**Hand-over note: egg-shaped underwater inspection drone**

I visited a start-up that inspects fish-farm nets, reservoir walls and jetties. They want a small egg-shaped underwater drone that works without a tether. The first units must be in users' hands this season, and they expect changes between batches. They'll take 20 a year.

What they need:

- One person carries and launches it: 12 kg at most. Their case is 700 x 320 x 420 mm inside.
- It works in fresh and sea water down to 20 m. The electronics are IP68, proof-tested at 3 bar from outside.
- It runs two hours on a charge. Their charger gives 16.8 V, 2 A, and nobody should open the drone to charge it.
- It holds its place facing a 0.5 m/s current, turns on the spot, backs away from a wall, and pitches 20 degrees up or down.
- It films ahead with its own light, measures the distance to the bottom and keeps a data link under water. At the surface it sends pictures and its position by radio, with the aerials clear of the water.
- It carries their instruments, up to 0.5 kg in air. The foot is at most 70 x 45 mm, with two 5.5 mm holes 36 mm apart. Each needs 5 V, 0.5 A and a serial line. Users change instruments, and move between fresh and sea water, with the hull shut.
- If the power fails, it floats up.
- A user can stop every motor by hand, from outside, in one movement.
- Anything that sticks out will be grabbed: allow 150 N.

The maker is a small marine-robotics workshop. It has electronics assembly, welding, sheet work, machining and printing, with outside suppliers for casting, moulding, extrusion, rubber and coatings.

---

## What the visit means in numbers

The case and the 12 kg limit set the size. At 20 m the water adds 2 bar, so the 3 bar proof governs the housing. Two hours at an estimated mean of 55 W takes 110 Wh. A 14.8 V, 10 Ah pack suits the charger and holds 148 Wh.

An egg 272 mm across has a frontal area of π × 0.136² = 0.058 m². With a drag coefficient of 0.5, a 0.5 m/s current pushes with 0.5 × 1,000 × 0.058 × 0.5 × 0.5² = 3.6 N.

## A wet egg round a small dry core

| Choice | Taken | Rejected | Why it loses |
|---|---|---|---|
| Hull | floods, round a dry housing | dry egg | the egg encloses about 19 L, so it would need 19 kg to submerge |
| Motors | flooded, brushless | dry, with shaft seals | five rotating seals at depth |
| Depth | pitch, then drive | two vertical thrusters | two more motors, cables and sockets; the stern behind the housing is full |
| Housing | aluminium, 4 mm | acrylic, 4 mm | buckles at about 5 bar in theory, close to proof and before creep |
| Shells | sintered nylon | moulded | tools before the first unit, and rework at each change |

The housing lies along the axis. A middle ring carries it, and a bow and a tail shell bolt to the ring with eight M5 each. A peg lets each shell seat one way only.

## Five shafts without a seal

Four pods sit at the stern and one thruster lies across the bow. All share one motor: 0.06 N m at 2.2 A and 4,000 rpm, 0.08 N m peak. The 45 mm propeller slips over the rotor bell, so there is no gearbox and the torque bypasses the shaft.

The 48 mm duct less the 25.6 mm hub leaves 1,295 mm². If water leaves at 2.4 m/s, thrust is 1,000 × 0.001295 × 2.4² = 7.5 N. Shaft torque there is an estimated 0.054 N m.

Two water-lubricated plastic bushes carry a 3 mm shaft. Their seats and the stator's pilot are cut on one turned tube, so the motor's fit doesn't depend on a printed face.

The upper and lower pods stand free, 64 mm from the axis. The side pods are sunk in a block, 53 mm from the axis, and draw through shut waterways from flush side intakes. The rest of the hull therefore holds still water. I estimate 6 N ahead and 2 N astern from each side pod.

## The dry housing

The tube is 160 mm outside, 152 mm inside and 260 mm long. It buckles at about 2.42 × 69,000 × (4/156)^2.5 / (0.92 × 1.6) = 12 MPa, or 120 bar, so pressure doesn't set the wall. The end face does: after the seal lead-in and the outer edge break, 2.4 mm is left for the lid and its jacking screws. A 2 mm wall would leave 0.4 mm.

Each lid is 11 mm thick. At proof its centre sees 1.24 × 0.3 × (76/11)² = 18 MPa, or about 54 MPa beside a hole, against a yield of about 275 MPa. Two O-rings seal each end. Three M4 rods hold the lids against inside pressure. At the relief valve's 0.5 bar each takes 0.05 × π × 76² / 3 = 300 N.

Insulating bushes separate the stainless rods from the aluminium lids, and each lid has a zinc anode.

## Trim and payload, from below

The customer's 36 mm hole spacing sets two M5 studs in an open belly bay of 73 x 47 mm. Steel trim weights of 35 x 45 x 4 mm use the same studs, and each weighs about 42 g in water. Nine hang there in fresh water. Sea water takes five more, plus one more on the bow's stud. Foam floats set the level.

## What each process asks of the shape

| Pieces | Material | Process | Consequence |
|---|---|---|---|
| Shells, carrier, pods, band, mast, intakes, port rims | PA12 | sintered, painted | pockets and nut windows need no tool; metal inserts or nuts take the main screws |
| Motor bases, nose cones, propellers, tunnel, saddles, arch, lamp baffle | PA12 | sintered | close fits go on turned parts |
| Pressure tube, lids, camera can | 6061-T6 | turned; tube and lids anodised | round seals |
| Cap, bezel, key; cradles | acetal | turned; milled | no corrosion against aluminium |
| Tray, deck | 5052-H32 | laser-cut, bent | 2 mm inside radius |
| Keel plate, trim weights | stainless 316 | laser-cut | flat; plate tapped |
| Bearing tube, shaft, collar | stainless 316 | turned; shaft ground | seats cut together |
| Rotor bell | stainless 430 | turned, coated | magnetic, to carry the flux |
| Floats; cable bungs; light seal; rod spacers | foam; EPDM; foam; PVC | routed; laser-cut; laser-cut; sawn | plain outlines |
| Power and control boards, leak probes | FR4 | etched, soldered | kept dry, except the probes' bare fingers |

Bought: stators and magnets, speed controllers, battery, computer, radio, camera, modem, echo sounder, aerial, sockets, plugs and valves.

## Cables and the hand stop

Every outside cable ends in a moulded plug on a lid socket. The rear lid has eleven fittings and the front lid five. Loops of slack let the bow and the tail be drawn off before unplugging.

A pull-out key in the port bow carries a magnet, which closes a reed switch inside the dry housing. Pulling the key cuts all motors and the logic. A leak or a flat battery cuts only the motors, so the radio can still report. Each motor has a 4 A fuse, behind a 20 A main fuse.

A capped socket at the stern takes the charger.

## Building and opening it

1. Build the thrusters, fit them to pods and tunnel, and fit out the bow and the tail.
2. Fit mast, intakes, floats and keel plate to the ring, then clamp in the tube.
3. Wire the rack on the rear lid, slide it in, close the front lid and test by vacuum.
4. Plug in and bolt on the bow and the tail. Two keel screws also hold the bow.
5. Hang the weights and trim in a tank.

For service, pull the key first; the bow then comes off with ten screws and the front lid with three nuts.

## Check against the brief

- **Case:** met, 596 x 272 x 363 mm in 700 x 320 x 420 mm.
- **12 kg:** met on the estimates, 10.1 kg drained and 10.4 kg with the six extra weights for sea water. An instrument makes it 10.9 kg at most, which leaves 1.1 kg for the missing cable, socket and foam. Weigh the first unit. Straight out of the water it holds some 19 kg in all, so it must drain before anyone lifts it clear. Under 50 mm of water, air enters the three 4 mm holes at the top at about 0.6 × √(2 × 500 / 1.2) = 17 m/s, or 0.65 L/s, so the 19 - 10 = 9 L inside takes some 14 s to run out, mostly through the bow's open ballast well. The user's instructions must therefore say to raise it slowly while it drains; the time and the load on the arms are to be tested.
- **20 m, 3 bar, IP68:** met by calculation for tube and lids; camera can, window and seals to be tested. IP68 covers the housing, camera can, potted units and mated plugs.
- **Two hours:** 148 / 55 = 2.7 h. The diode in the charging line leaves the pack a little short of full, and the 55 W is to be tested.
- **Charging with the hull shut:** met, 2 A into a 4 A socket.
- **Current:** about 27 N ahead against 3.6 N; to be tested. Sideways it has only about 1 N, so it must face the current. It must also pitch nose down to hold its depth against up to 1.6 N of lift. Without help from the hull's shape this takes atan(1.6 / 3.6) = 24 degrees; whether the pods can hold that has to be worked out.
- **Turning and backing:** the side pods give about 4 N astern. Opposed at 2 N each, they give 4 × 0.053 = 0.21 N m, and the bow thruster adds to it. To be tested.
- **20 degrees of pitch:** one pod gives 7.5 × 0.064 = 0.48 N m. In sea trim I estimate 25 degrees, less 2 for trim. A heavy instrument that hangs below the bay takes off more: calculate the heaviest, and set some foam lower if under 20 remain; to be tested.
- **Camera, depth under keel, links:** fitted; range to be tested. The lamps sit close to the lens, so they light particles in turbid water. If these hide the view, the lamps must go farther out.
- **Aerials clear:** the mast displaces about 80 mL. The smallest estimated reserve is 86 g, so the margin is thin; to be tested, with more foam if it fails.
- **Payload:** foot (70 x 45 mm in 73 x 47 mm), supply (0.5 A through a 0.75 A fuse) and serial line met. Changing instruments with the hull shut is missed: the foot and the trim weights are reached from below, which meets the move between fresh and sea water, but the instrument's socket is on the rear lid, so the tail shell must come off, with eight screws, to plug it in. Before release a fixed cable must lead from there to a capped socket beside the bay, within reach from below; its route has to be worked out, and extra foam must carry its weight. The model still lacks this cable, its socket and the extra foam. The foot needs equal stacks of weights above it; in sea water, where seven fill each stud, at least one must come off each. Half a kilogram of steel weighs 437 g in water, and taking off all nine weights returns about 380 g.
- **Floating up:** an estimated 86 to 159 g of reserve; to be tested. There is no drop weight, so a flooded housing sinks it. This is unsolved: a weight that drops at a leak alarm must be designed. Two leak probes should trip at about 16 mL when level.
- **Hand stop:** met: one pull opens the reed switch.
- **150 N grab:** at a free pod's outlet, each 3 x 24 mm leg sees 150 × 46 / 2 / 288 = 12 MPa, and its insert 150 × 46 / 2 / 12 = 290 N. At the mast's tip each insert sees about 600 N, and at the modem's end the worst screw about 200 N. Pull-out to be tested. The charging socket's cap, 37 mm proud, still needs its own sum.
- **First units soon:** no piece made for this drone needs a mould, so batches can change. Delivery times of the bought parts are still to be asked.

Two more points stay open. The drone can't hover at a set depth, because it rises slowly when it stops, turns or backs: ask the buyer whether it needs a vertical thruster. The motors must not run dry for more than seconds, and a cut-out for running in air is yet to be devised.

design.py (build123d, millimetres) builds the pieces and their assembly, and ends with product, the parts list, where each made piece names the folder of its shop programs. Its other words: bodies: what moves as one, the first standing still; joins: how the copies of a body hold; joints: a tree, each at 0 in the pose drawn; cables: drawn only; order: each copy with the way it comes from, and how far; show: about six seconds of the product at work; yearly: how many are made in a year; spec: the ratings, loads, sizes and flows of such a product; drives: what moves each axis; tools: tool points with their payload; balances: it walks, flies, swims or balances; harnesses: wires and cables with their ends, holds and runs, cut to length. Part 1 of 3:

FILE: design.py
"""Egg-shaped underwater inspection drone: a flooded nylon hull round a dry aluminium housing, with five thrusters."""
import functools
import math

from build123d import *


# Hull frame: x from the stern boss to the bow, y to port, z up from the axis; angles about x run from port over the top.
AXIS_HEIGHT = 141
LENGTH = 596

# Shells
BAND_X, TAIL_X, LINE_X, RING_X, BOW_X, CAP_X = 93, 118, 166, 181, 298, 537
SKIN = [(BAND_X, 95), (TAIL_X, 104.5), (LINE_X, 118), (230, 131), (BOW_X, 136), (360, 131), (420, 116), (480, 93.5), (CAP_X, 64.5)]  # x, radius
WALL, FLANGE, LIP, LIP_WALL, PLAY, PUSH = 4, 9, 6, 3, 0.3, 0.2
BOLTS, POCKET_W, BOSS_D, NUT_WINDOW = 8, 10, 17, (8, 8.4)
AFT_BOLT_R, AFT_HEAD_X, AFT_NUT_X = 114.5, 170, 192
BOW_BOLT_R, BOW_HEAD_X, BOW_NUT_X = 129.5, 311, 288
BOW_POCKET_L = 80  # the pockets run out in the skin
AFT_MOUTH_R, BOW_MOUTH_R, TIP_ROOM = 105, 120, 1.5
PEG_D, PEG_ANGLE, NUT_RIB_D, NUT_GRIP = 6, 112.5, 1.2, 7.8
VENT_D, VENT_Y, TAIL_VENT, RING_VENT, BOW_VENT = 4, 12, 172, 286, 307
CLEAR = {2: 2.4, 2.2: 2.5, 2.5: 2.9, 2.9: 3.3, 3: 3.4, 4: 4.5, 5: 5.5, 10: 10.2}  # clearance holes by thread
PILOT = {2.2: 1.7, 2.5: 2, 2.9: 2.3}  # for thread-forming screws
PITCH = {2: 0.4, 2.5: 0.45, 3: 0.5, 4: 0.7, 5: 0.8, 6: 1, 10: 1.5}

# Mast: rows of height, trailing edge, leading edge, thickness
MAST_X, MAST_Z, MAST_TOP, FOOT_BLEND = 240, 148, 222, 5
FOOT_ROWS = [(120, 199, 283, 42), (134, 201, 276, 31), (MAST_Z, 203, 271, 24)]
MAST_ROWS = [(MAST_Z, 203, 271, 24), (162, 203, 267, 22), (184, 202, 265, 21), (206, 200, 264, 21), (MAST_TOP, 195, 266, 24)]
MAST_SCREWS, MAST_HOLE = (MAST_X - 20, MAST_X + 20), (27, 16)  # the slot passes the aerial's plugs
AERIAL, AERIAL_Z, AERIAL_ROOM, TIE_X, TIE_YS, TIE_Z = (24, 8, 44), 158, 214, 196, (-18, 18), 101
WHIP_Z, WHIP_HOLE, WHIP_ANGLE, WHIP_TIP = 210, 2.2, 192, (236, -13, 198)

# Side intakes
INTAKE_X, INTAKE, INTAKE_GRILLE = 218, (30, 104), (15, 88)
INTAKE_EAR_Y, INTAKE_SCREWS = 116, [(INTAKE_X + 21, z) for z in (-22, 22)]
RAMP_ANGLE, VANE_T, VANE_DEPTH, FRAME_DEPTH = 55, 1.4, 7, 2

# A shut waterway leads from each intake to its side pod, so that the rest of the hull holds still water
WAY_WALL, WAY_R, WAY_BEND_X = 2, 91, 159
PLENUM_X, PLENUM_Y, PLENUM_Z, PLENUM_R, PLENUM_RIM = 121, 21.7, 34, 64, 84

# Stern
STERN_X, STERN_FLAT_R = 84, 79
BLOCK_X, BLOCK, BLOCK_R = 63, (168, 84), 12
POD_D, POD_L, POD_RING, POD_Z = 54, 46, 25, 64
POD_Y, DUCT_D, LEG_D, LEG_R, LEG_W, LEG_SEAT = 53, 48, 8, 22.8, 24, 5.5
WELL_X = BLOCK_X + POD_L
CARRIER_X, CARRIER_LUG, CARRIER_R, CARRIER_ANGLES, CARRIER_SPIGOT_R = 97, 6, 79, (50, 130, 250, 290), 85.8  # uneven, to fit one way only
CHARGE_AT, CHARGE_BOSS, CHARGE_BODY = (46, -56), 6, 10
BUNG, BUNG_T, BUNG_LEDGE, BUNG_GRIP, POST_TIE_X = (40, 20), 3, 3, 0.2, 96
MODEM_D = 43
MODEM_WALL, UNIT_HOLE, UNIT_PILOT, UNIT_SCREW_R, UNIT_TAP = 6, 22, 3, 14.5, 9  # the seats of modem and sounder, whose holes pass a plug

# Key, on the port bow, along its own z from the floor of its dish inward
KEY_X, KEY_ANGLE, KEY_R, KEY_DISH, KEY_GUIDE = 367, 22.5, 117, (46, 62, 18), 18
KEY_D, KEY_L, KEY_HEAD, KEY_WAIST, KEY_EYE = 13, 35.5, (20, 12), (10, 2, 8), 2.5
KEY_MAGNET, KEY_BORE, KEY_GROOVE, KEY_RING_Z = 8, 7.91, (11, 2), KEY_GUIDE - 0.3

# Thruster, along its own z from the mounting face to the outlet
HUB_D, CONE_Z, HUB_Z, STATOR_Z, BEARING_TOP = 24, 2, 12, 20, 38
PILOT_D, HUB_BORE, TUBE_FLANGE, SPIGOT_D, SPIGOT_Z = 7.96, 8.3, (11.5, 1.5), 9, 11
ARM_T, ARM_ANGLES, ARM_SCREW_L, PAD_D, PAD_Z, PAD_R = 2.4, (45, 135, 225, 315), 10, 6, 25, 23.5
SEAT_R, SEAT_W, SEAT_L, SEAT_RAMP = 22, 9.6, 8, 2
LEAD_R, LEAD_HOLE, CONE_SCREW_R, CONE_SEAT = 8, 4.6, 8.2, 10
BUSH_D, BUSH_L, BUSH_FLANGE = 4.5, 5, (7.5, 0.75)
SHAFT_D, SHAFT_NECK, SHAFT_GROOVE, SHAFT_Z, END_PLAY = 3, 2.5, 2, 5, 0.15  # the play at each bush
COLLAR_D, COLLAR_BORE, COLLAR_L = 8, 3.03, 4
COLLAR_Z = SPIGOT_Z - BUSH_FLANGE[1] - END_PLAY - COLLAR_L
STATOR_D, STATOR_BORE, STATOR_FLANGE_D, MAGNET_L = 16, 8, 21, 14
BELL_D, BELL_BORE, BELL_ROOM, BELL_DEPTH, BELL_L, BELL_SEAT, BELL_SCREW_R = 22.6, 19.4, 18, 16, 20, SHAFT_NECK - 0.015, 6.5
YOKE_L, BELL_END_D = MAGNET_L + 0.5, 17  # the bell's wall returns the magnets' flux, and tapers beyond them
BELL_Z = BEARING_TOP + BUSH_FLANGE[1] + END_PLAY - BELL_DEPTH
PROP_D, PROP_PITCH, PROP_SKIRT, PROP_NOSE, PROP_SEAT, BLADES = 45, 55, 13, 5.5, 2.2, 3
PROP_HUB_D = BELL_D + 3
BLADE_ROWS = [(9, 14, 2.8), (16, 18, 2.3), (23, 17, 1.8)]  # radius, chord, thickness

# Tunnel and belly
TUNNEL_X, TUNNEL_D = 492, 54
TUNNEL_L, SLEEVE_Y, SLEEVE_D, TUNNEL_LEAD_Y, TUNNEL_LEAD_D, RIM_SCREW_Y, RIM_DIMPLE = 124, 46, 62, 38, 6, 70, 1.5
TUNNEL_SCREWS = {-RIM_SCREW_Y: RIM_DIMPLE, -53: 0, RIM_SCREW_Y: RIM_DIMPLE}  # y, and the depth of the tip
TUNNEL_BOSS_X = TUNNEL_X - TUNNEL_D / 2 - 8
SOUNDER_X, SOUNDER_D, BLISTER, BLISTER_R, BLISTER_BLEND = 371, 36, (402, 0, -103), 34, 20
SOUNDER_Z, SOUNDER_ROOF = -119, 5
BOW_TIE_XS, BOW_TIE_Y = (410, 470), 20  # the motor's cable hangs to port, the camera's to starboard

# Cap and camera, along their own z from the cap's base
CAP_L, CAP_BASE_R, CAP_TIP_R, SLIT = 38, 62, 44, (2.5, 2.5)
CAP_ROOM_D, CAP_ROOM_L, CAP_PILOT, CAP_SCREW_R, NOSE_WALL = 80, 24, 3, 47, 6
CAN_FLANGE = (86, 2.5)
CAN_EDGE = 0.3  # breaks both edges of the flange's rim
CAN_D, CAN_Z, CAN_TOP, CAN_FLOOR, CAN_WELL, CAN_BORE, CAMERA_Z, CAMERA_SCREW_R = 56, 12, 55, 11, 28, 40, 34, 16.5
LENS, LAMP, LAMPS, LAMP_R = (14, 13.5), (5, 9), 4, 15.5  # diameter and height
BAFFLE_L, BAFFLE_RIM, LAMP_WELL, LIGHT_SEAL, LIGHT_SEAL_GAP = 12.9, (1.1, 2.5), 5.8, (23, 10, 2), 1.4
WINDOW_D, WINDOW_T, WINDOW_CORD, WINDOW_GROOVE = 50, 6, 1.5, (52.4, 2)
BEZEL_Z, BEZEL_L = CAP_L + CAN_FLANGE[1], LENGTH - CAP_X - CAP_L - CAN_FLANGE[1]
BEZEL_R, BEZEL_SHOULDER, BEZEL_FACE_R, BEZEL_ARC, BEZEL_EYE = 39.5, (37.5, 9), 24, 17, 42
BEZEL_RIM, BEZEL_SCREWS, BEZEL_SCREW_R, BEZEL_SEAT, BEZEL_POCKET = 4, 8, 33, 11, 6.5
CAN_SLEEVE = (4.3, 3.2, 2.3)  # nylon, keeps each screw off the aluminium

# Pressure housing
TUBE_X, TUBE_L, TUBE_D, TUBE_BORE, SEAL_LEAD, TUBE_EDGE = 170, 260, 160, 152, 3, 0.5
LID_D, LID_RIM, LID_T, LID_PLATE_D, LID_SPIGOT, LID_SPIGOT_L, LID_ROOM = 180, 6, 11, 136, 151.9, 20, 138
CORD, GROOVE_W, GROOVE_D, GROOVES = 3.53, 4.8, 146.4, (6.5, 14)  # ISO 3601 cord
ROD_R, ROD_ANGLES, ROD_L, ROD_HOLE = 85, (45, 135, 270), 290, 6  # uneven, so that the rack goes in one way only
ROD_FLANGE_T, ROD_WASHER = 1.5, (9, 4.3, 0.8)  # ISO 7089 M4; the nuts are tightened to 1 N m, which puts 35 MPa on the bushes
JACK_R, JACK_ANGLES = 78.5, (90, 210, 330)  # M4 screws in these holes bear on the tube's end and draw a lid
ANODE, ANODE_TAP, AFT_ANODE, FRONT_ANODE = (25, 6), 7, (41, -35), (0, 0)
CRADLE_T, CRADLE_R, CRADLE_SCREW_R, CRADLE_ANGLES, CRADLE_FILLET = 10, 90, 95, (90, 230, 310), 3.5
CLAMP_ANGLE, CLAMP_R, CLAMP_W, CLAMP_TOP, CLAMP_SLIT = 64, 97.5, 22, 102.5, 3
CRADLE_XS, CRADLE_BORE, CRADLE_LEAD, CRADLE_HOLE = (RING_X - CRADLE_T, BOW_X), TUBE_D + 0.3, 1, 5
SPACER_D, SPACER_WALL, SPACER_X = 8, 1.5, BOW_X + CRADLE_T
STEM_L, GLAND_L, HEXAGON_L, NOSE_L, CABLE_D, COAX_D, USB_D = 17, 10, 5, 7, 4, 1.8, 3
PLUG_D, PLUG_ELBOW, PLUG_TAIL, BLANK_L = 13, 20, 13, 32
AFT_PORTS = {"starboard": (-42, -6), "upper": (-14, -6), "lower": (14, -6), "port": (42, -6), "wifi": (0, 24), "modem": (-40, 34),
             "gnss": (-14, 48), "radio": (14, 48), "depth": (40, 34), "charge": (16, -50), "payload": (-16, -50)}  # y, z
FRONT_PORTS = {"tunnel": (16, 50), "camera": (-16, 50), "sounder": (-32, -42), "vent": (32, -42), "relief": (46, 20)}

# Rack
SHEET, BEND_R, TRAY_Z, TRAY_END, TRAY_W, TRAY_NECK, TRAY_NECK_X, TRAY_DROP = 2, 2, -18, 398, 120, 90, 196, 18
FLANGE_SCREW_Z, TRAY_SCREWS = -30, (-36, 0, 36)
BATTERY, BATTERY_X, BATTERY_Z = (170, 70, 38), 295, -44
SADDLE_L, SADDLE_WALL, SADDLE_R, SADDLE_SLOT = 18, 7, TUBE_BORE / 2 - 0.5, 6
RUNNER_YS, RUNNER_L, RUNNER_T, RUNNER_NOSE, LEAD_SLOPE = (20, 34), 8, 6, 6, math.tan(math.radians(20))
ARCH_L, ARCH_T, ARCH_LEG, ARCH_FOOT = 12, 6, 12, 6
PROBE_W, PROBE_TOP, PROBE_Z, PROBE_SETBACK, PROBE_HOLES = 36, 8, -63, 1.5, [(-14, 4), (14, 4)]
ESC, ESC_BODY, ESC_SCREW_Y, ESC_X, TUNNEL_ESC = (30, 26, 2), (30, 12.5, 8), 9.5, 227, (357, -28)
POST_L, POSTS = 40, [(x, y) for x in (250, 391) for y in (-50, 50)]
DECK_XS, DECK_W, DECK_Z, DECK_WINDOW, LINK_X = (204, 398), 112, TRAY_Z + POST_L, 30, 322
TAB_X, TAB_Y, TAB_W, TAB_DROP = 405, -16, 40, 26  # the deck's tab, which holds the socket for the front lid's loom
RACK_SOCKET, RACK_SOCKET_Z, RACK_CUTOUT = (21, 9, 15), 8, (26, 9.4)
REED, REED_AT, REED_PITCH = (28, 19, 6), (KEY_X - 9, 50), 16  # the magnet faces one end of the reed
GROMMET_BORE, GROMMET_OD, GROMMET_F = 24, 37, 2.2
BOARD_T, STANDOFF_L, STANDOFF_D, BOARD_EDGE = 1.6, 8, 4.2, 4
POWER_X, POWER = 293, (70, 108)
CONTROL_X, CONTROL = 279, (66, 84)
COMPUTER_X, COMPUTER = 364, (56, 65)
RADIO_X, RADIO = 223, (30, 56)
LOWER_Z, UPPER_Z = TRAY_Z - SHEET + STANDOFF_L, DECK_Z + STANDOFF_L

# Keel and floats
KEEL_SCREWS = [(224 + 20 * k, y) for k in range(5) for y in (-30, 30)]
KEEL_XS, KEEL_W, KEEL_T, KEEL_Z, KEEL_BAR = (215, 311), 74, 5, -96, 14
WEIGHT, WEIGHT_GAP = (35, 45, 4), 1
BAY_X, WEIGHT_LAYERS, KEEL_STUD_L = 240, (4, 5), 40  # the payload bay, open below; each of its two studs takes up to seven weights
WEIGHT_XS = [BAY_X + way * (WEIGHT[0] + WEIGHT_GAP) / 2 for way in (-1, 1)]
BOW_WEIGHT_X, BOW_WEIGHT_Z, BOW_WEIGHTS = 492, -42, 6  # the bow's ballast well, open below; its stud takes up to eight weights
BOW_STUD_L, STUD_BOSS, STUD_NUT_H = 50, (18, 9), 4.7
FLOAT_RS, FLOAT_L, FLOAT_CORNER = (92, 119.85), 76, 4
RING_FLOAT_X, RING_FLOAT_ARC, RING_FLOAT_LEAN, RING_RIBS = 203.5, 35, 38, (43, 61, 119, 137, 213, 244, 296, 327)
BILGE_FLOAT_R, BILGE_FLOAT_CORNER = 82, (45, -54)  # clear of the tube, the keel and the waterway
BOW_FLOAT_X, BOW_FLOAT_ARC, BOW_FLOAT_LEAN, BOW_RIBS = 313, 82, 123, (-65, -12, 192, 245)

UP, DOWN = (Align.CENTER, Align.CENTER, Align.MIN), (Align.CENTER, Align.CENTER, Align.MAX)
CUT = Mode.SUBTRACT
X, Y, Z = Vector(1, 0, 0), Vector(0, 1, 0), Vector(0, 0, 1)
BOLT_TURNS = [Rot(360 / BOLTS * k, 0, 0) for k in range(BOLTS)]


# ---------------------------------------------------------------- features

def polar(r, angle):
    return r * math.cos(math.radians(angle)), r * math.sin(math.radians(angle))


def facing(at, way, side=None):
    """A place whose z points along way, and whose x along side."""
    return Plane(origin=at, x_dir=side, z_dir=way).location


def rod(d, start, way, length, mode=Mode.ADD):
    """A round boss or hole."""
    with Locations(facing(start, way)):
        Cylinder(d / 2, length, rotation=(0, 0, 35), align=UP, mode=mode)


def block(xs, ys, zs, mode=Mode.ADD):
    """A pad or pocket between three pairs of limits."""
    with Locations((min(xs), min(ys), min(zs))):
        Box(*(abs(b - a) for a, b in (xs, ys, zs)), align=Align.MIN, mode=mode)


def turned(*points, mode=Mode.ADD):
    """A profile of (radius, z), revolved about z."""
    with BuildSketch(Plane.XZ) as profile:
        Polygon(*points, align=None)
    revolve(profile.sketch, Axis.Z, mode=mode)


def hoop(x0, x1, inner, outer=150, mode=Mode.ADD):
    """A ring about the hull's axis."""
    with BuildSketch(Plane.YZ.offset(x0)) as section:
        Circle(outer)
        Circle(inner, mode=CUT)
    extrude(section.sketch, x1 - x0, mode=mode)


def hexagon(flats, z, height, mode=Mode.ADD):
    with BuildSketch(Plane.XY.offset(z)) as section:
        RegularPolygon(flats / 2, 6, major_radius=False)
    extrude(section.sketch, height, mode=mode)


def corners(size, x=0):
    """The four mounting holes of a board."""
    return [(x + i * (size[0] / 2 - BOARD_EDGE), j * (size[1] / 2 - BOARD_EDGE)) for i in (-1, 1) for j in (-1, 1)]


@functools.cache
def meridian(depth=0):
    """The hull's outline, depth under the skin."""
    slopes = [(b[1] - a[1]) / (b[0] - a[0]) for a, b in zip(SKIN[:1] + SKIN, SKIN[1:] + SKIN[-1:])]
    return Edge.make_spline([Vector(x, r - depth * math.hypot(1, s)) for (x, r), s in zip(SKIN, slopes)])


@functools.cache
def skin_radius(x, depth=0):
    return meridian(depth).find_intersection_points(Axis((x, 0, 0), Y))[0].Y


@functools.cache
def egg(x0, x1, depth=0):
    """The solid hull from x0 to x1, depth under the skin."""
    stations = [x0 + (x1 - x0) * k / 10 for k in range(11)]
    with BuildPart() as hull:
        with BuildSketch(Plane.XY.rotated((-60, 0, 0))):
            with BuildLine():
                line = Spline(*[(x, skin_radius(x, depth)) for x in stations])
                Polyline(line @ 1, (x1, 0), (x0, 0), line @ 0)
            make_face()
        revolve(axis=Axis.X)
    return hull.part


def foil(z, tail, nose, thick):
    """A symmetric four-digit NACA section with a blunt trailing edge."""
    half = lambda s: 5 * thick * (0.2969 * s ** 0.5 - 0.126 * s - 0.3516 * s ** 2 + 0.2843 * s ** 3 - 0.1036 * s ** 4) + 2.2 * s ** 2
    side = [(nose - (nose - tail) * s, half(s)) for s in (0.02, 0.08, 0.2, 0.4, 0.6, 0.8, 1)]
    with BuildSketch(Plane.XY.offset(z)) as section:
        with BuildLine():
            flank = Spline(*[(x, -y) for x, y in side[::-1]], (nose, 0), *side)
            Line(flank @ 1, flank @ 0)
        make_face()
    return section.sketch


def scallops(bolt_r, head_x, length):
    """The pockets that lead to the heads of a joint's screws."""
    with BuildSketch(Plane.YZ.offset(head_x)) as pockets:
        with PolarLocations(bolt_r + POCKET_W, BOLTS):
            SlotCenterToCenter(2 * POCKET_W, POCKET_W)
    extrude(pockets.sketch, length, mode=CUT)


def vents(x):
    """Air leaves at a shell's highest point, and water drains at its lowest"""
    rod(VENT_D, (x, VENT_Y, -skin_radius(x) - 1), Z, 2 * skin_radius(x) + 2, CUT)


def tie_bridge(x, y, z):
    """A bridge that hangs from the roof, with a slot for a cable tie"""
    with BuildPart() as bridge:
        block((x - 4, x + 4), (y - 3, y + 3), (z, z + 20))
        block((x - 2, x + 2), (y - 3, y + 3), (z + 2, z + 4.5), CUT)
    return bridge.part


def lead_slot(top):
    """Open to the side, so that the cable is laid in with its plug on."""
    with BuildSketch() as slot:
        SlotCenterPoint((HUB_D / 2, 0), (LEAD_R, 0), LEAD_HOLE)
    extrude(slot.sketch, top, mode=CUT)


def waterways(inset, x0, x1):
    """Both waterways from x0 to x1, open toward the skin: their outside, or with the wall as inset their inside"""
    front, top = PLENUM_X + PUSH + WAY_WALL - inset, INTAKE[1] / 2
    roof = [(x0, PLENUM_Z - inset), (PLENUM_X + PUSH + WAY_WALL, PLENUM_Z - inset), (WAY_BEND_X, top - inset), (x1, top - inset)]
    with BuildPart() as ways:
        with BuildSketch(Plane.XZ):
            Polygon(*[(x, -z) for x, z in roof], *roof[::-1], align=None)
        extrude(amount=150, both=True)
        with BuildSketch(Plane.XZ):
            Polygon((front, 0), (x1, 0), (x1, WAY_R + inset), (WAY_BEND_X - inset / 2, WAY_R + inset), (front, PLENUM_R + inset / 2), align=None)
        revolve(axis=Axis.X, mode=CUT)
        block((x0, x1), (-PLENUM_Y - inset, PLENUM_Y + inset), (-top, top), CUT)
    return ways.part


def keel_seat(x, y):
    """Height of the spot face under a keel screw."""
    return round(1 - math.sqrt(skin_radius(x) ** 2 - y ** 2), 1)


# ---------------------------------------------------------------- hull

def way_section(inset):
    """The straight length of both waterways, from the joint to the intakes"""
    with BuildPart() as ways:
        with BuildSketch(Plane.YZ.offset(RING_X - 1)):
            Rectangle(300, INTAKE[1] - 2 * inset)
            Circle(WAY_R + inset, mode=CUT)
        extrude(amount=INTAKE_X - RING_X)
    return ways.part


def make_middle_ring():
    with BuildPart() as water:
        add(way_section(WAY_WALL))
        add(egg(RING_X - 1, BOW_X + 1, WALL), mode=Mode.INTERSECT)
    with BuildPart() as room:
        add(egg(RING_X - 1, BOW_X + 1, WALL))
        hoop(RING_X - 1, RING_X + FLANGE, AFT_MOUTH_R, mode=CUT)
        hoop(BOW_X - FLANGE, BOW_X + 1, BOW_MOUTH_R, mode=CUT)
        add(way_section(0), mode=CUT)
        add(water.part)
        with Locations(*BOLT_TURNS):  # bosses behind the nut windows
            block((RING_X, AFT_NUT_X + NUT_WINDOW[0] + 3), (AFT_BOLT_R - 8, 140), (-7.5, 7.5), CUT)
            block((BOW_NUT_X - NUT_WINDOW[0] - 3, BOW_X), (BOW_BOLT_R - 8, 140), (-7.5, 7.5), CUT)
        with Locations(*[Rot(a, 0, 0) for a in CRADLE_ANGLES]):  # lugs for the cradles
            block((RING_X - 1, RING_X + 14), (CRADLE_SCREW_R - 6, 140), (-7, 7), CUT)
            block((BOW_X - 18, BOW_X + 1), (CRADLE_SCREW_R - 6, 140), (-7, 7), CUT)
        with Locations(*[Rot(a, 0, 0) for a in RING_RIBS]):  # seats of the floats
            block((RING_FLOAT_X, RING_FLOAT_X + FLOAT_L), (BOW_MOUTH_R, 140), (-2.5, 2.5), CUT)
        for x, y in KEEL_SCREWS[:-2]:
            rod(12, (x, y, KEEL_Z), -Z, 40, CUT)
        for x, z in INTAKE_SCREWS:
            for side in (-1, 1):
                rod(8, (x, side * INTAKE_EAR_Y, z), Y * side, 20, CUT)
    with BuildPart() as ring:
        add(egg(RING_X, BOW_X))
        loft([foil(*row) for row in FOOT_ROWS])
        fillet(ring.edges(Select.NEW), FOOT_BLEND)
        add(room.part, mode=CUT)
        hoop(RING_X, RING_X + LIP + PLAY, AFT_MOUTH_R - PLAY, AFT_MOUTH_R + LIP_WALL + PLAY, CUT)
        hoop(BOW_X - LIP - PLAY, BOW_X, BOW_MOUTH_R - 1, BOW_MOUTH_R + LIP_WALL + PLAY, CUT)
        for r, mouth_r, face, nut, way in ((AFT_BOLT_R, AFT_MOUTH_R, RING_X, AFT_NUT_X, 1), (BOW_BOLT_R, BOW_MOUTH_R, BOW_X, BOW_NUT_X, -1)):
            rod(PEG_D + 2 * PLAY, (face, *polar(mouth_r + LIP_WALL + 1, PEG_ANGLE)), X * way, LIP + 1, CUT)
            with Locations(*BOLT_TURNS):
                block((nut, nut + way * NUT_WINDOW[0]), (r - 4.8, 140), (-NUT_WINDOW[1] / 2, NUT_WINDOW[1] / 2), CUT)
                rod(CLEAR[5], (face, r, 0), X * way, abs(nut - face) + NUT_WINDOW[0] + (TIP_ROOM if way > 0 else 0), CUT)
                with Locations(*[(0, 0, side * (NUT_GRIP + NUT_RIB_D) / 2) for side in (-1, 1)]):  # crush ribs keep the nut
                    rod(NUT_RIB_D, (nut + way * 2.4, r - 5, 0), Y, 7)
        block(*[(middle - half, middle + half) for middle, half in ((BAY_X, WEIGHT[0] + 1.5 * WEIGHT_GAP), (0, WEIGHT[1] / 2 + WEIGHT_GAP))], (-150, KEEL_Z), CUT)
        block((INTAKE_X - INTAKE[0] / 2 - PLAY, INTAKE_X + INTAKE[0] / 2 + PLAY), (-150, 150), (-INTAKE[1] / 2 - PLAY, INTAKE[1] / 2 + PLAY), CUT)
        for x, z in INTAKE_SCREWS:
            rod(PILOT[2.9], (x, -INTAKE_EAR_Y - 9, z), Y, 2 * (INTAKE_EAR_Y + 9), CUT)
        for x, y in KEEL_SCREWS[:-2]:
            rod(CLEAR[4], (x, y, KEEL_Z), -Z, 40, CUT)
            rod(8, (x, y, keel_seat(x, y)), -Z, 5, CUT)
        for a in CRADLE_ANGLES:
            rod(5, (RING_X, *polar(CRADLE_SCREW_R, a)), X, 9.5, CUT)
            rod(5, (BOW_X, *polar(CRADLE_SCREW_R, a)), -X, 9.5, CUT)
        with BuildSketch(Plane((MAST_X, 0, MAST_Z))):
            SlotOverall(*MAST_HOLE)
        extrude(amount=-30, mode=CUT)
        for x in MAST_SCREWS:
            rod(CLEAR[4], (x, 0, MAST_Z), -Z, 30, CUT)
            rod(8, (x, 0, MAST_Z - 13), -Z, 20, CUT)
        for y in TIE_YS:
            add(tie_bridge(TIE_X, y, TIE_Z))
        vents(RING_VENT)
    return ring.part


def lip(x, mouth_r, way):
    """The locating lip of a shell, with its lead-in and the peg that lets it seat one way only"""
    outer = mouth_r + LIP_WALL
    with BuildSketch() as profile:
        Polygon((x, mouth_r), (x + way * LIP, mouth_r), (x + way * LIP, outer - 1), (x + way * (LIP - 1), outer), (x, outer), align=None)
    revolve(profile.sketch, Axis.X)
    with Locations(facing((x, *polar(outer + 1, PEG_ANGLE)), X * way)):
        add(pin(PEG_D, LIP + 0.5).moved(Pos(0, 0, -1)))


BOW_TIES = [(x, round(math.sqrt(skin_radius(x, WALL) ** 2 - BOW_TIE_Y ** 2)) - 7) for x in BOW_TIE_XS]
KEY_SEAT = facing((KEY_X, *polar(KEY_R, KEY_ANGLE)), (0, *polar(-1, KEY_ANGLE)), X)
LANYARD_AT = (4 - KEY_DISH[0] / 2, 0, 0)
MODEM_SEAT, SOUNDER_SEAT = facing((BLOCK_X, 0, 0), -X, Z), facing((SOUNDER_X, 0, SOUNDER_Z), -Z, -X)
UNIT_SCREWS = [polar(UNIT_SCREW_R, 120 * k) for k in range(3)]


def unit_holes(seat, wall):
    """The pilot hole and the screw holes under the modem or the sounder"""
    with Locations(seat):
        rod(UNIT_HOLE, (0, 0, 0), -Z, wall, CUT)
        with Locations(*UNIT_SCREWS):
            rod(CLEAR[3], (0, 0, 0), -Z, wall, CUT)


def key_dish(wall):
    """Finger room round the key's head"""
    floor_d, mouth_d, depth = KEY_DISH
    with Locations(KEY_SEAT * facing((0, 0, wall), -Z)):
        Cone(floor_d / 2 + 0.7 * wall, mouth_d / 2 + 1.1 * wall, depth + wall, align=UP, mode=CUT)


def make_bow_shell():
    well_x, well_y = WEIGHT[1] / 2 + WEIGHT_GAP, WEIGHT[0] / 2 + WEIGHT_GAP
    with BuildPart() as room:
        add(egg(BOW_X - 1, CAP_X - NOSE_WALL, WALL))
        with Locations(BLISTER):
            Sphere(BLISTER_R - WALL, rotation=(0, -90, 0))
        hoop(BOW_X - 1, BOW_X + LIP, BOW_MOUTH_R, mode=CUT)
        with Locations(*BOLT_TURNS):  # walls behind the scallops
            rod(BOSS_D, (BOW_X, BOW_BOLT_R, 0), X, 100, CUT)
        with Locations(*[Rot(a, 0, 0) for a in BOW_RIBS]):  # seats of the floats
            block((BOW_FLOAT_X, BOW_FLOAT_X + FLOAT_L), (BOW_MOUTH_R, 140), (-2.5, 2.5), CUT)
        for x, y in KEEL_SCREWS[-2:]:
            rod(12, (x, y, KEEL_Z), -Z, 40, CUT)
        rod(SOUNDER_D + 2 * WALL, (SOUNDER_X, 0, SOUNDER_Z + SOUNDER_ROOF), -Z, 30, CUT)
        for side in (-1, 1):
            rod(SLEEVE_D, (TUNNEL_X, side * SLEEVE_Y, 0), Y * side, 70, CUT)
        with Locations((BOW_WEIGHT_X, 0, BOW_WEIGHT_Z)):  # a bridge over the ballast well, whose open sides flood and drain the hull
            block((-well_x - 3, well_x + 3), (1 - well_y, well_y - 1), (-70, WALL), CUT)
            rod(STUD_BOSS[0], (0, 0, 0), Z, STUD_BOSS[1], CUT)
        key_dish(3)
        with Locations(KEY_SEAT):
            rod(KEY_D + 6, (0, 0, 0), Z, KEY_GUIDE, CUT)
        for y in TUNNEL_SCREWS:
            rod(11, (TUNNEL_BOSS_X, y, 0), X, 10, CUT)
        for x, z in BOW_TIES:
            for side in (-1, 1):
                add(tie_bridge(x, side * BOW_TIE_Y, z), mode=CUT)
    with BuildPart() as shell:
        add(egg(BOW_X, CAP_X))
        with Locations(BLISTER):
            Sphere(BLISTER_R, rotation=(0, -90, 0))
        fillet(shell.edges(Select.NEW), BLISTER_BLEND)
        scallops(BOW_BOLT_R, BOW_HEAD_X, BOW_POCKET_L)
        add(room.part, mode=CUT)
        lip(BOW_X, BOW_MOUTH_R, -1)
        with Locations(*BOLT_TURNS):
            rod(CLEAR[5], (BOW_X, BOW_BOLT_R, 0), X, BOW_HEAD_X - BOW_X, CUT)
        rod(CAP_ROOM_D - 2 * PLAY, (CAP_X, 0, 0), X, CAP_PILOT)
        chamfer(shell.edges().group_by(Axis.X)[-1], 0.8)
        rod(CAP_ROOM_D - 2 * WALL, (CAP_X + CAP_PILOT, 0, 0), -X, CAP_PILOT + NOSE_WALL, CUT)
        for k in range(4):
            rod(CLEAR[3], (CAP_X, *polar(CAP_SCREW_R, 45 + 90 * k)), -X, NOSE_WALL, CUT)
        rod(TUNNEL_D + 2 * PUSH, (TUNNEL_X, -150, 0), Y, 300, CUT)
        for y in TUNNEL_SCREWS:
            rod(5, (TUNNEL_BOSS_X, y, 0), X, 10, CUT)
        rod(SOUNDER_D + 2 * PLAY, (SOUNDER_X, 0, SOUNDER_Z), -Z, 30, CUT)
        unit_holes(SOUNDER_SEAT, SOUNDER_ROOF)
        for x, y in KEEL_SCREWS[-2:]:
            rod(CLEAR[4], (x, y, KEEL_Z), -Z, 40, CUT)
            rod(8, (x, y, keel_seat(x, y)), -Z, 5, CUT)
        with Locations((BOW_WEIGHT_X, 0, BOW_WEIGHT_Z)):
            block((-well_x, well_x), (-well_y, well_y), (-70, 0), CUT)
            rod(CLEAR[5], (0, 0, 0), Z, STUD_BOSS[1], CUT)
        with BuildSketch(Plane((BOW_WEIGHT_X, 0, BOW_WEIGHT_Z))):  # keeps the stud's nut, on which the weights bear, from turning
            RegularPolygon(NUT_WINDOW[1] / 2, 6, major_radius=False)
        extrude(amount=STUD_NUT_H, mode=CUT)
        key_dish(0)
        with Locations(KEY_SEAT):
            rod(KEY_D + 2 * PUSH, (0, 0, 0), Z, KEY_GUIDE, CUT)
            with Locations(Pos(0, 0, 0), facing((0, 0, KEY_GUIDE), -Z)):  # lead-ins for the key's ring
                Cone(KEY_D / 2 + PUSH + 0.5, KEY_D / 2 + PUSH - 0.5, 2, align=UP, mode=CUT)
            rod(KEY_EYE, LANYARD_AT, Z, 4, CUT)
        vents(BOW_VENT)
        rod(VENT_D, BLISTER, -Z, BLISTER_R + 1, CUT)  # drain
    return shell.part


def make_tail_shell():
    seat, front = WALL + PLAY, RING_X + LIP + 1
    with BuildPart() as hollow:
        add(egg(TAIL_X + WALL, front, WALL))
        add(egg(BAND_X, TAIL_X + WALL, seat + WALL))
        with Locations(*BOLT_TURNS):  # walls behind the scallops
            rod(BOSS_D, (RING_X, AFT_BOLT_R, 0), -X, 52, CUT)
    with BuildPart() as water:
        add(waterways(WAY_WALL, STERN_X, front + 1))
        add(hollow.part, mode=Mode.INTERSECT)
    with BuildPart() as walls:  # the pod carrier brings the walls round the pods
        add(waterways(0, STERN_X, front + 1))
        for r, x in ((PLENUM_RIM, PLENUM_X), (CARRIER_SPIGOT_R, CARRIER_X)):
            rod(2 * (r + PUSH), (x + PUSH, 0, 0), -X, POD_L, CUT)
    with BuildPart() as room:
        add(hollow.part)
        hoop(RING_X - LIP, front, AFT_MOUTH_R, mode=CUT)
        add(walls.part, mode=CUT)
        with Locations(*[Rot(a, 0, 0) for a in CARRIER_ANGLES]):  # lugs for the pod carrier
            block((CARRIER_X, CARRIER_X + CARRIER_LUG), (CARRIER_R - 6, 110), (-8, 8), CUT)
    with BuildPart() as shell:
        add(egg(TAIL_X, RING_X))
        add(egg(BAND_X, TAIL_X, seat))
        add(room.part, mode=CUT)
        hoop(LINE_X - 0.5, LINE_X + 0.5, skin_radius(LINE_X) - 1, mode=CUT)  # the seam behind the joint, as a groove
        scallops(AFT_BOLT_R, AFT_HEAD_X, -45)
        lip(RING_X, AFT_MOUTH_R, 1)
        add(water.part, mode=CUT)
        with Locations(*BOLT_TURNS):
            rod(CLEAR[5], (RING_X, AFT_BOLT_R, 0), -X, RING_X - AFT_HEAD_X, CUT)
        for a in CARRIER_ANGLES:
            rod(CLEAR[4], (CARRIER_X, *polar(CARRIER_R, a)), X, CARRIER_LUG, CUT)
        vents(TAIL_VENT)
    return shell.part


def make_band():
    """Bumper band, trapped between the tail shell and the pod carrier."""
    with BuildPart() as band:
        add(egg(BAND_X, TAIL_X))
        add(egg(BAND_X, TAIL_X + 1, WALL), mode=CUT)
    return band.part


# Each pod's mounting face, and the side on which its cable lies
PODS = {"upper": ((STERN_X, 0, POD_Z), -Z), "lower": ((STERN_X, 0, -POD_Z), Z), "port": ((WELL_X, POD_Y, 0), Z), "starboard": ((WELL_X, -POD_Y, 0), -Z)}


def make_pod_carrier():
    rim_r, spigot_r, inside = SKIN[0][1], CARRIER_SPIGOT_R, STERN_X + WALL
    well = POD_D / 2 + PLAY
    with BuildPart() as carrier:
        with BuildSketch():
            with BuildLine():
                Polyline((BAND_X, rim_r), (BAND_X, spigot_r), (CARRIER_X - 1.3, spigot_r), (CARRIER_X - 0.5, spigot_r - 0.8), (CARRIER_X - 0.5, spigot_r - LIP_WALL),
                         (inside + 3, spigot_r - LIP_WALL), (inside, STERN_FLAT_R - 2), (inside, 0), (STERN_X, 0), (STERN_X, STERN_FLAT_R))
                RadiusArc((STERN_X, STERN_FLAT_R), (BAND_X, rim_r), 20)
            make_face()
        revolve(axis=Axis.X)
        with BuildSketch(Plane.YZ.offset(BLOCK_X)):
            RectangleRounded(*BLOCK, BLOCK_R)
        extrude(amount=inside + 2 - BLOCK_X)
        fillet(carrier.edges().group_by(Axis.X)[0], 2)
        with BuildSketch(Plane.YZ.offset(inside)):  # the waterways' walls round the side pods
            Rectangle(2 * rim_r, 2 * PLENUM_Z)
            Circle(PLENUM_RIM, mode=Mode.INTERSECT)
            Rectangle(2 * PLENUM_Y, 2 * rim_r, mode=CUT)
            with PolarLocations(PLENUM_Y + WAY_WALL, 2):
                Rectangle(rim_r, 2 * (PLENUM_Z - WAY_WALL), align=(Align.MIN, Align.CENTER), mode=CUT)
        extrude(amount=PLENUM_X - inside)
        block((BLOCK_X + MODEM_WALL, BAND_X), (-PLENUM_Y, PLENUM_Y), (WALL + well - POD_Z, POD_Z - well - WALL), CUT)
        for z in (-POD_Z, POD_Z):
            rod(2 * well, (STERN_X, 0, z), -X, POD_L, CUT)
        unit_holes(MODEM_SEAT, MODEM_WALL)
        for y in (-POD_Y, POD_Y):  # wells and bridges of the side pods
            block((inside, WELL_X + WALL), (y - 7, y + 7), (-well - 6, well + 6))
            rod(2 * well, (BLOCK_X, y, 0), X, POD_L, CUT)
        for (x, y, z), side in PODS.values():
            lead = z + side.Z * LEAD_R
            if x == WELL_X:  # notches for the cable in the bridge and the wall
                block((x, x + WALL), (y * (1 + LEAD_HOLE / 2 / POD_Y), y / 2), (lead - LEAD_HOLE / 2, lead + LEAD_HOLE / 2), CUT)
                block((PLENUM_X - LEAD_HOLE, PLENUM_X), (0, y), (lead - LEAD_HOLE / 2, lead + LEAD_HOLE / 2), CUT)
            else:  # pad under the outer leg; slot for the plug, with a seat for its bung; post for a cable tie
                with BuildSketch(Plane((x, y, z), side, X)):
                    Circle(POD_D / 2)
                    with Locations((-LEG_R, 0)):
                        Rectangle(LEG_D + 2, LEG_W, mode=Mode.INTERSECT)
                extrude(amount=LEG_SEAT)
                for ledge, depth in ((BUNG_LEDGE, WALL), (0, BUNG_T)):
                    with BuildSketch(Plane((inside, y, z), Y, X)):
                        SlotOverall(BUNG[0] - 2 * ledge, BUNG[1])
                    extrude(amount=-depth, mode=CUT)
                block((inside, POST_TIE_X + 5), (-3, 3), (lead + side.Z * 2.3, lead + side.Z * 8))
                block((POST_TIE_X - 2, POST_TIE_X + 2), (-3, 3), (lead + side.Z * 7, lead + side.Z * 8), CUT)
            for leg in (-LEG_R, LEG_R):
                rod(LEG_D, (x, y, z + leg), X, LEG_SEAT)
                rod(CLEAR[3], (x, y, z + leg), X, LEG_SEAT, CUT)
                rod(6.2, (x + LEG_SEAT, y, z + leg), X, 8, CUT)
        rod(18, (inside - 1, *CHARGE_AT), X, CHARGE_BOSS - WALL + 1)
        rod(CLEAR[10] + PLAY, (STERN_X, *CHARGE_AT), X, CHARGE_BOSS, CUT)
        for a in CARRIER_ANGLES:
            rod(11, (inside, *polar(CARRIER_R, a)), X, CARRIER_X - inside)
            rod(5, (CARRIER_X, *polar(CARRIER_R, a)), -X, 9.5, CUT)
    return carrier.part


def make_cable_bung():
    """Shuts the slot behind the upper or the lower pod; the cable lies in its notch"""
    with BuildPart() as bung:
        with BuildSketch():
            SlotOverall(BUNG[0] + 2 * BUNG_GRIP, BUNG[1] + 2 * BUNG_GRIP)
            SlotCenterPoint((0, BUNG[1]), (0, LEAD_R), CABLE_D, mode=CUT)
        extrude(amount=BUNG_T)
    return bung.part


def make_mast():
    with BuildPart() as mast:
        loft([foil(*row) for row in MAST_ROWS])
        with BuildSketch(Plane.XZ):  # the crown falls toward the trailing edge
            with BuildLine():
                crown = ThreePointArc((190, MAST_TOP - 8), (MAST_X, MAST_TOP - 0.5), (275, MAST_TOP - 1.5))
                Polyline(crown @ 1, (275, MAST_TOP + 5), (190, MAST_TOP + 5), crown @ 0)
            make_face()
        extrude(amount=20, both=True, mode=CUT)
        with Locations((MAST_X, 0, MAST_Z)):
            Box(AERIAL[0] + 2 * PUSH, AERIAL[1] + 2 * PUSH, AERIAL_ROOM - MAST_Z, align=UP, mode=CUT)
        with BuildSketch(Plane((MAST_X, 0, MAST_Z))):  # a cup for the potting round the leads
            SlotOverall(*MAST_HOLE)
        extrude(amount=AERIAL_Z + WALL - MAST_Z, mode=CUT)
        for x in MAST_SCREWS:
            rod(5, (x, 0, MAST_Z), Z, 9.5, CUT)
        rod(WHIP_HOLE, (MAST_X, 0, WHIP_Z), (*polar(1, WHIP_ANGLE), 0), 50, CUT)
    return mast.part


def channel(x, width, zs):
    """A slice that meets the port skin from x to x + width, and falls aft at the ramp's angle to the waterway's floor."""
    along = lambda edge, r: (edge + (r - skin_radius(edge)) / math.tan(math.radians(RAMP_ANGLE)), r)
    with BuildPart() as part:
        with BuildSketch(Plane.XZ):
            Polygon(along(x, WAY_R + WAY_WALL), along(x + width, WAY_R + WAY_WALL), along(x + width, 140), along(x, 140), align=None)
        revolve(axis=Axis.X)
        block((0, BOW_X), (0, 150), zs, Mode.INTERSECT)
    return part.part


def make_side_intake():
    """A flush scoop. Its ramp and vanes lead the water aft into the waterway, and going astern they throw it forward."""
    aft, fore, half = INTAKE_X - INTAKE[0] / 2, INTAKE_X + INTAKE[0] / 2, INTAKE[1] / 2
    length, height = INTAKE_GRILLE
    layer = lambda depth: egg(RING_X, BOW_X, depth)
    with BuildPart() as grille:
        for x in (INTAKE_X - length / 2 - VANE_T, INTAKE_X + length / 2):
            add(channel(x, VANE_T, (-half, half)))
        for side in (-1, 1):
            add(channel(INTAKE_X - (length + VANE_T) / 2, length + VANE_T, (side * height / 2, side * (height / 2 + VANE_T))))
        add(layer(VANE_DEPTH), mode=CUT)
    with BuildPart() as bar:  # the frame's aft bar is square in section
        block((aft, aft + WAY_WALL), (0, 150), (-half, half))
        add(layer(FRAME_DEPTH), mode=CUT)
    with BuildPart() as water:
        add(channel(aft - WAY_WALL, INTAKE[0], (WAY_WALL - half, half - WAY_WALL)))
        add(grille.part, mode=CUT)
        add(bar.part, mode=CUT)
    with BuildPart() as intake:
        block((aft, fore), (0, 150), (-half, half))
        add(layer(0), mode=Mode.INTERSECT)
        with BuildSketch(Plane.XZ):  # the back of the ramp
            Polygon((aft, 0), (fore, 0), (fore, INTAKE_EAR_Y - 3), (aft + 6, WAY_R), (aft, WAY_R), align=None)
        revolve(axis=Axis.X, mode=CUT)
        for x, z in INTAKE_SCREWS:  # ears
            block((fore - 6, x + 5), (INTAKE_EAR_Y - 3, INTAKE_EAR_Y), (z - 5, z + 5))
            rod(CLEAR[2.9], (x, INTAKE_EAR_Y, z), -Y, 3, CUT)
        add(water.part, mode=CUT)
    return intake.part


def make_port_rim():
    with BuildPart() as rim:
        rod(TUNNEL_D, (TUNNEL_X, TUNNEL_L / 2, 0), Y, 60)
        chamfer(rim.edges().group_by(Axis.Y)[0], 0.8)
        add(egg(BOW_X, CAP_X), mode=Mode.INTERSECT)
        rod(DUCT_D, (TUNNEL_X, 0, 0), Y, 150, CUT)
        rod(CLEAR[4], (TUNNEL_X - TUNNEL_D / 2 + RIM_DIMPLE, RIM_SCREW_Y, 0), -X, 3, CUT)  # seat of the set screw
    return rim.part


def float_sector(arc):
    """Rigid closed-cell foam"""
    with BuildPart() as foam:
        with BuildSketch() as section:
            Circle(FLOAT_RS[1])
            Circle(FLOAT_RS[0], mode=CUT)
            Polygon((0, 0), polar(250, 90 - arc / 2), polar(250, 90 + arc / 2), align=None, mode=Mode.INTERSECT)
            fillet(section.vertices(), FLOAT_CORNER)
        extrude(amount=FLOAT_L)
    return foam.part


def make_ring_float():
    return float_sector(RING_FLOAT_ARC)


def make_bow_float():
    return float_sector(BOW_FLOAT_ARC)


def make_bilge_float():
    """Rigid closed-cell foam"""
    with BuildPart() as foam:
        with BuildSketch() as section:
            Circle(FLOAT_RS[1])
            Circle(BILGE_FLOAT_R, mode=CUT)
            with Locations(BILGE_FLOAT_CORNER):
                Rectangle(100, 100, align=(Align.MIN, Align.MAX), mode=Mode.INTERSECT)
            fillet(section.vertices(), FLOAT_CORNER)
        extrude(amount=FLOAT_L)
    return foam.part


def make_keel_plate():
    """Two rails, and two bars whose studs carry the weights and the payload."""
    with BuildPart() as keel:
        with BuildSketch() as frame:
            with Locations((sum(KEEL_XS) / 2, 0)):
                with GridLocations(0, KEEL_W - KEEL_BAR, 1, 2):
                    Rectangle(KEEL_XS[1] - KEEL_XS[0], KEEL_BAR)
            with Locations(*[(x, 0) for x in WEIGHT_XS]):
                Rectangle(KEEL_BAR, KEEL_W)
            fillet(frame.vertices(), 3)
            with Locations(*KEEL_SCREWS):
                Circle(4 / 2, mode=CUT)
            with Locations(*[(x, 0) for x in WEIGHT_XS]):
                Circle(5 / 2, mode=CUT)
        extrude(amount=KEEL_T)
    return keel.part


def make_trim_weight():
    with BuildPart() as weight:
        with BuildSketch():
            RectangleRounded(*WEIGHT[:2], 3)
            Circle(3, mode=CUT)
        extrude(amount=WEIGHT[2])
    return weight.part


# ---------------------------------------------------------------- thrusters

def arm_seats(z):
    """Four seats in a duct. Each is open toward the inlet, and gives one pad of the motor base a floor, two flanks, a stop and a countersunk screw"""
    bore, low, slot = DUCT_D / 2, z - PAD_D / 2, PAD_D + PUSH
    for a in ARM_ANGLES:
        with BuildSketch(Plane.XZ.rotated((0, 0, a))) as rib:
            Polygon((bore + 1, low), (bore, low), (SEAT_R, low + SEAT_RAMP), (SEAT_R, low + SEAT_L), (bore + 1, low + SEAT_L + SEAT_RAMP), align=None)
        extrude(rib.sketch, SEAT_W / 2, both=True)
        with BuildSketch(Plane.YZ.rotated((0, 0, a)).offset(PAD_R)) as pocket:
            SlotCenterPoint((0, low), (0, z - PUSH / 2), slot)
            Polygon((-SEAT_W / 2 + 1, low - 1), (SEAT_W / 2 - 1, low - 1), (slot / 2, low + SEAT_RAMP), (-slot / 2, low + SEAT_RAMP), align=None)
        extrude(pocket.sketch, SEAT_R - PAD_R - 0.5, mode=CUT)
    with Locations(*[facing((*polar(POD_D / 2 - 0.2, a), z), (*polar(1, a), 0)) for a in ARM_ANGLES]):
        Cylinder(CLEAR[2.5] / 2, 8, mode=CUT)
        with Locations((0, 0, -1.5)):
            Cone(1, 3, 2, align=UP, mode=CUT)


def make_pod():
    outer, inner, mouth = POD_D / 2, DUCT_D / 2, POD_L - POD_RING
    with BuildPart() as pod:
        with BuildSketch(Plane.XZ) as wall:
            Polygon((inner, 0), (outer, 0), (outer, POD_L), (inner, POD_L), align=None)
            fillet(wall.vertices().group_by(Axis.Y)[-1], 1)
        revolve(axis=Axis.Z)
        with PolarLocations(0, 2):  # the inlets leave two broad legs
            block((-outer, outer), (LEG_W / 2, POD_D), (0, mouth), CUT)
        fillet([edge for edge in pod.edges().filter_by(GeomType.CIRCLE) if abs(edge.center().Z - mouth) < 0.01], 1)
        with PolarLocations(LEG_R, 2):
            Cylinder(LEG_D / 2, mouth + 3, align=UP)
            with Locations((0, 0, mouth + 3)):
                Cone(LEG_D / 2, 2, 3, align=UP)
            Cylinder(4 / 2, 7.5, align=UP, mode=CUT)
        arm_seats(PAD_Z)
    return pod.part


def make_tunnel():
    with BuildPart() as tunnel:
        Cylinder(TUNNEL_D / 2, TUNNEL_L)
        Hole(DUCT_D / 2)
        chamfer(tunnel.edges().filter_by(GeomType.CIRCLE), 0.5)
        arm_seats(0)
        with BuildSketch(Plane.YZ):  # the cable goes in ahead of the tube, and comes to lie in this slot
            SlotCenterPoint((0, -TUNNEL_L / 2), (0, -TUNNEL_LEAD_Y), TUNNEL_LEAD_D)
        extrude(amount=-TUNNEL_D, mode=CUT)
    return tunnel.part

def make_motor_base():
    tip, root = PAD_R - 0.5, HUB_D / 2 - 1
    depth = ARM_SCREW_L - (POD_D / 2 - PAD_R) + 1
    with BuildPart() as base:
        for a in ARM_ANGLES:
            with BuildSketch(Plane.XZ.rotated((0, 0, a))):
                Polygon((root, HUB_Z), (tip, PAD_Z - 4), (tip, PAD_Z + 2), (root + 6, PAD_Z + 2), (root + 1.5, STATOR_Z), (root, STATOR_Z), align=None)
            extrude(amount=ARM_T / 2, both=True)
            with Locations(facing((*polar(PAD_R, a), PAD_Z), (*polar(-1, a), 0), Z)):
                add(pin(PAD_D, depth + 1))
                rod(PILOT[2.5], (0, 0, 0), Z, depth, CUT)
        room, floor = TUBE_FLANGE[0] / 2 + PUSH, HUB_Z + TUBE_FLANGE[1]
        turned((room, HUB_Z), (HUB_D / 2, HUB_Z), (HUB_D / 2, STATOR_Z), (HUB_BORE / 2, STATOR_Z), (HUB_BORE / 2, floor + 0.3), (HUB_BORE / 2 + 0.3, floor), (room, floor))
        lead_slot(STATOR_Z)
        with PolarLocations(CONE_SCREW_R, 2, 90):
            rod(PILOT[2.2], (0, 0, HUB_Z), Z, 6, CUT)
    return base.part


STATOR_PILOT = [(PILOT_D / 2 - 0.2, BEARING_TOP), (PILOT_D / 2, BEARING_TOP - 0.5), *[(d / 2, HUB_Z + TUBE_FLANGE[1]) for d in (PILOT_D, TUBE_FLANGE[0])]]
CONE_SPIGOT = [(SPIGOT_D / 2 - 0.3, SPIGOT_Z), (SPIGOT_D / 2, SPIGOT_Z + 0.3), *[(d / 2, HUB_Z) for d in (SPIGOT_D, TUBE_FLANGE[0])]]
BUSH_LEAD = 0.3


def make_bearing_tube():
    """Carries both bushes and the stator, and its length sets the rotor's end play. It is bonded into the base, with its flange under the nose cone"""
    r = BUSH_D / 2
    with BuildPart() as tube:
        turned(*CONE_SPIGOT, *STATOR_PILOT[::-1], (r + BUSH_LEAD, BEARING_TOP), (r, BEARING_TOP - BUSH_LEAD), (r, SPIGOT_Z + BUSH_LEAD), (r + BUSH_LEAD, SPIGOT_Z))
    return tube.part


def make_nose_cone():
    with BuildPart() as cone:
        with BuildSketch(Plane.XZ):
            with BuildLine():
                RadiusArc((2, CONE_Z), (HUB_D / 2, HUB_Z), CONE_Z - HUB_Z)
                Polyline((HUB_D / 2, HUB_Z), (SPIGOT_D / 2 + PLAY, HUB_Z), (SPIGOT_D / 2 + PLAY, SHAFT_Z - 0.5), (2, SHAFT_Z - 0.5), (2, CONE_Z))
            make_face()
        revolve(axis=Axis.Z)
        lead_slot(HUB_Z)
        with PolarLocations(CONE_SCREW_R, 2, 90):
            rod(CLEAR[2.2], (0, 0, 0), Z, HUB_Z, CUT)
            rod(4.8, (0, 0, 0), Z, CONE_SEAT, CUT)
    return cone.part


def make_rotor_bell():
    r = BELL_D / 2
    with BuildPart() as bell:
        turned((BELL_BORE / 2, 0), (r, 0), (r, YOKE_L), (BELL_END_D / 2, BELL_L), (BELL_SEAT / 2, BELL_L), (BELL_SEAT / 2, BELL_DEPTH),
               (BELL_ROOM / 2, BELL_DEPTH), (BELL_ROOM / 2, MAGNET_L), (BELL_BORE / 2, MAGNET_L))
        with PolarLocations(BELL_SCREW_R, 2):
            rod(2, (0, 0, BELL_DEPTH), Z, BELL_L, CUT)
    return bell.part


SHAFT_SHOULDER, SHAFT_TOP = BELL_Z + BELL_DEPTH, BELL_Z + BELL_L
SHAFT_SEAT = [(SHAFT_NECK / 2 - 0.2, SHAFT_TOP), (SHAFT_NECK / 2, SHAFT_TOP - 0.5), (SHAFT_NECK / 2, SHAFT_SHOULDER)]
SHAFT_GROOVE_ZS = [COLLAR_Z + (COLLAR_L + way * SHAFT_GROOVE) / 2 for way in (-1, 1)]


def make_shaft():
    """The neck is pressed into the bell from inside (H7/s6), up to the shoulder; the groove places the collar by its set screw."""
    r, neck, (low, high) = SHAFT_D / 2, SHAFT_NECK / 2, SHAFT_GROOVE_ZS
    with BuildPart() as shaft:
        turned((0, SHAFT_Z), (r - 0.3, SHAFT_Z), (r, SHAFT_Z + 0.3), (r, low), (neck, low), (neck, high), (r, high), (r, SHAFT_SHOULDER), *SHAFT_SEAT[::-1], (0, SHAFT_TOP))
    return shaft.part


def make_collar():
    with BuildPart() as collar:
        Cylinder(COLLAR_D / 2, COLLAR_L, align=UP)
        rod(COLLAR_BORE, (0, 0, 0), Z, COLLAR_L, CUT)
        rod(2, (0, 0, COLLAR_L / 2), X, COLLAR_D, CUT)
    return collar.part


def propeller(hand):
    """Three blades of constant pitch on a hub that slips over the bell; z = 0 is the bell's end face."""
    with BuildPart() as blade:
        for r, chord, thick in BLADE_ROWS:
            with BuildSketch(Plane.YZ.offset(r)):
                with Locations((0, -PROP_SKIRT / 2)):
                    Ellipse(chord / 2, thick / 2, rotation=hand * math.degrees(math.atan(PROP_PITCH / (2 * math.pi * r))))
        loft()
        Cylinder(PROP_D / 2, 4 * PROP_SKIRT, rotation=(0, 0, 180), mode=Mode.INTERSECT)
    with BuildPart() as prop:
        rod(PROP_HUB_D, (0, 0, -PROP_SKIRT), Z, PROP_SKIRT + PROP_NOSE)
        fillet(prop.edges().group_by(Axis.Z)[-1], PROP_NOSE - 0.5)
        with PolarLocations(0, BLADES, 60):
            add(blade.part)
        bore = BELL_D / 2 + PUSH
        turned((0, 0), (0, -PROP_SKIRT), (bore + 0.4, -PROP_SKIRT), (bore, 0.4 - PROP_SKIRT), (bore, 0), mode=CUT)
        rod(SHAFT_D + 0.2, (0, 0, 0), Z, 3, CUT)
        with PolarLocations(BELL_SCREW_R, 2):
            rod(CLEAR[2], (0, 0, 0), Z, PROP_NOSE, CUT)
            rod(4.4, (0, 0, PROP_SEAT), Z, PROP_NOSE, CUT)
    return prop.part


def make_right_propeller():
    return propeller(1)


def make_left_propeller():
    return propeller(-1)


def make_stator():
    bore, top = STATOR_BORE / 2, BEARING_TOP - STATOR_Z - 0.5
    with BuildPart() as stator:
        turned((bore, 0), (STATOR_FLANGE_D / 2, 0), (STATOR_FLANGE_D / 2, 2), (STATOR_D / 2, 2), (STATOR_D / 2, top), (bore, top))
        with Locations((0, 0, BELL_Z - STATOR_Z)):
            with PolarLocations(STATOR_D / 2, 9):
                Box(1, 1, MAGNET_L, align=UP, mode=CUT)  # between the nine teeth
    return stator.part


def make_magnet_ring():
    with BuildPart() as ring:
        Cylinder(BELL_BORE / 2 - 0.04, MAGNET_L, align=UP)
        chamfer(ring.edges().filter_by(GeomType.CIRCLE), 0.3)
        rod(STATOR_D + 0.7, (0, 0, 0), Z, MAGNET_L, CUT)
    return ring.part


def make_bush():
    bore, (flange_d, t) = SHAFT_D / 2 + 0.025, BUSH_FLANGE
    with BuildPart() as bush:
        turned((bore, t - BUSH_L), (BUSH_D / 2 - 0.3, t - BUSH_L), (BUSH_D / 2, t - BUSH_L + 0.5), (BUSH_D / 2, 0), (flange_d / 2, 0), (flange_d / 2, t), (bore, t))
    return bush.part


# ---------------------------------------------------------------- cap, camera and key

BEZEL_HOLES = [polar(BEZEL_SCREW_R, 360 / BEZEL_SCREWS * k) for k in range(BEZEL_SCREWS)]


def make_cap():
    room, bore = CAP_ROOM_D / 2, CAN_D / 2 + 0.1
    with BuildPart() as cap:
        turned((room + 0.5, 0), (CAP_BASE_R, 0), (CAP_TIP_R, CAP_L), (bore + 0.5, CAP_L), (bore, CAP_L - 0.5), (bore, CAP_ROOM_L), (room, CAP_ROOM_L), (room, 0.5))
        for k in range(4):
            with BuildSketch(Plane.XZ.rotated((0, 0, 90 * k))):
                Polygon((CAP_BASE_R - SLIT[1], 0), (CAP_BASE_R + 1, 0), (CAP_TIP_R + 1, CAP_L), (CAP_TIP_R - SLIT[1], CAP_L), align=None)
            extrude(amount=SLIT[0] / 2, both=True, mode=CUT)
        with PolarLocations(CAP_SCREW_R, 4):
            rod(3, (0, 0, 0), Z, 10, CUT)
        with Locations(*BEZEL_HOLES):
            rod(3, (0, 0, CAP_ROOM_L), Z, CAP_L, CUT)
    return cap.part


CAN_OUTSIDE = [(CAN_D / 2 - 0.5, CAN_Z), (CAN_D / 2, CAN_Z + 0.5), (CAN_D / 2, CAP_L), (CAN_FLANGE[0] / 2 - CAN_EDGE, CAP_L), (CAN_FLANGE[0] / 2, CAP_L + CAN_EDGE),
               (CAN_FLANGE[0] / 2, BEZEL_Z - CAN_EDGE), (CAN_FLANGE[0] / 2 - CAN_EDGE, BEZEL_Z), (CAN_D / 2, BEZEL_Z), (CAN_D / 2, CAN_TOP - 0.5), (CAN_D / 2 - 0.5, CAN_TOP)]
CAN_INSIDE = [(WINDOW_D / 2 + 0.5, CAN_TOP), (WINDOW_D / 2 + 0.1, CAN_TOP - 0.8), (WINDOW_D / 2 + 0.1, CAN_TOP - WINDOW_T), (CAN_BORE / 2, CAN_TOP - WINDOW_T),
              (CAN_BORE / 2, CAMERA_Z), (CAN_WELL / 2, CAMERA_Z), (CAN_WELL / 2, CAN_Z + CAN_FLOOR)]
WINDOW_SEAL_Z = CAN_TOP - WINDOW_T / 2
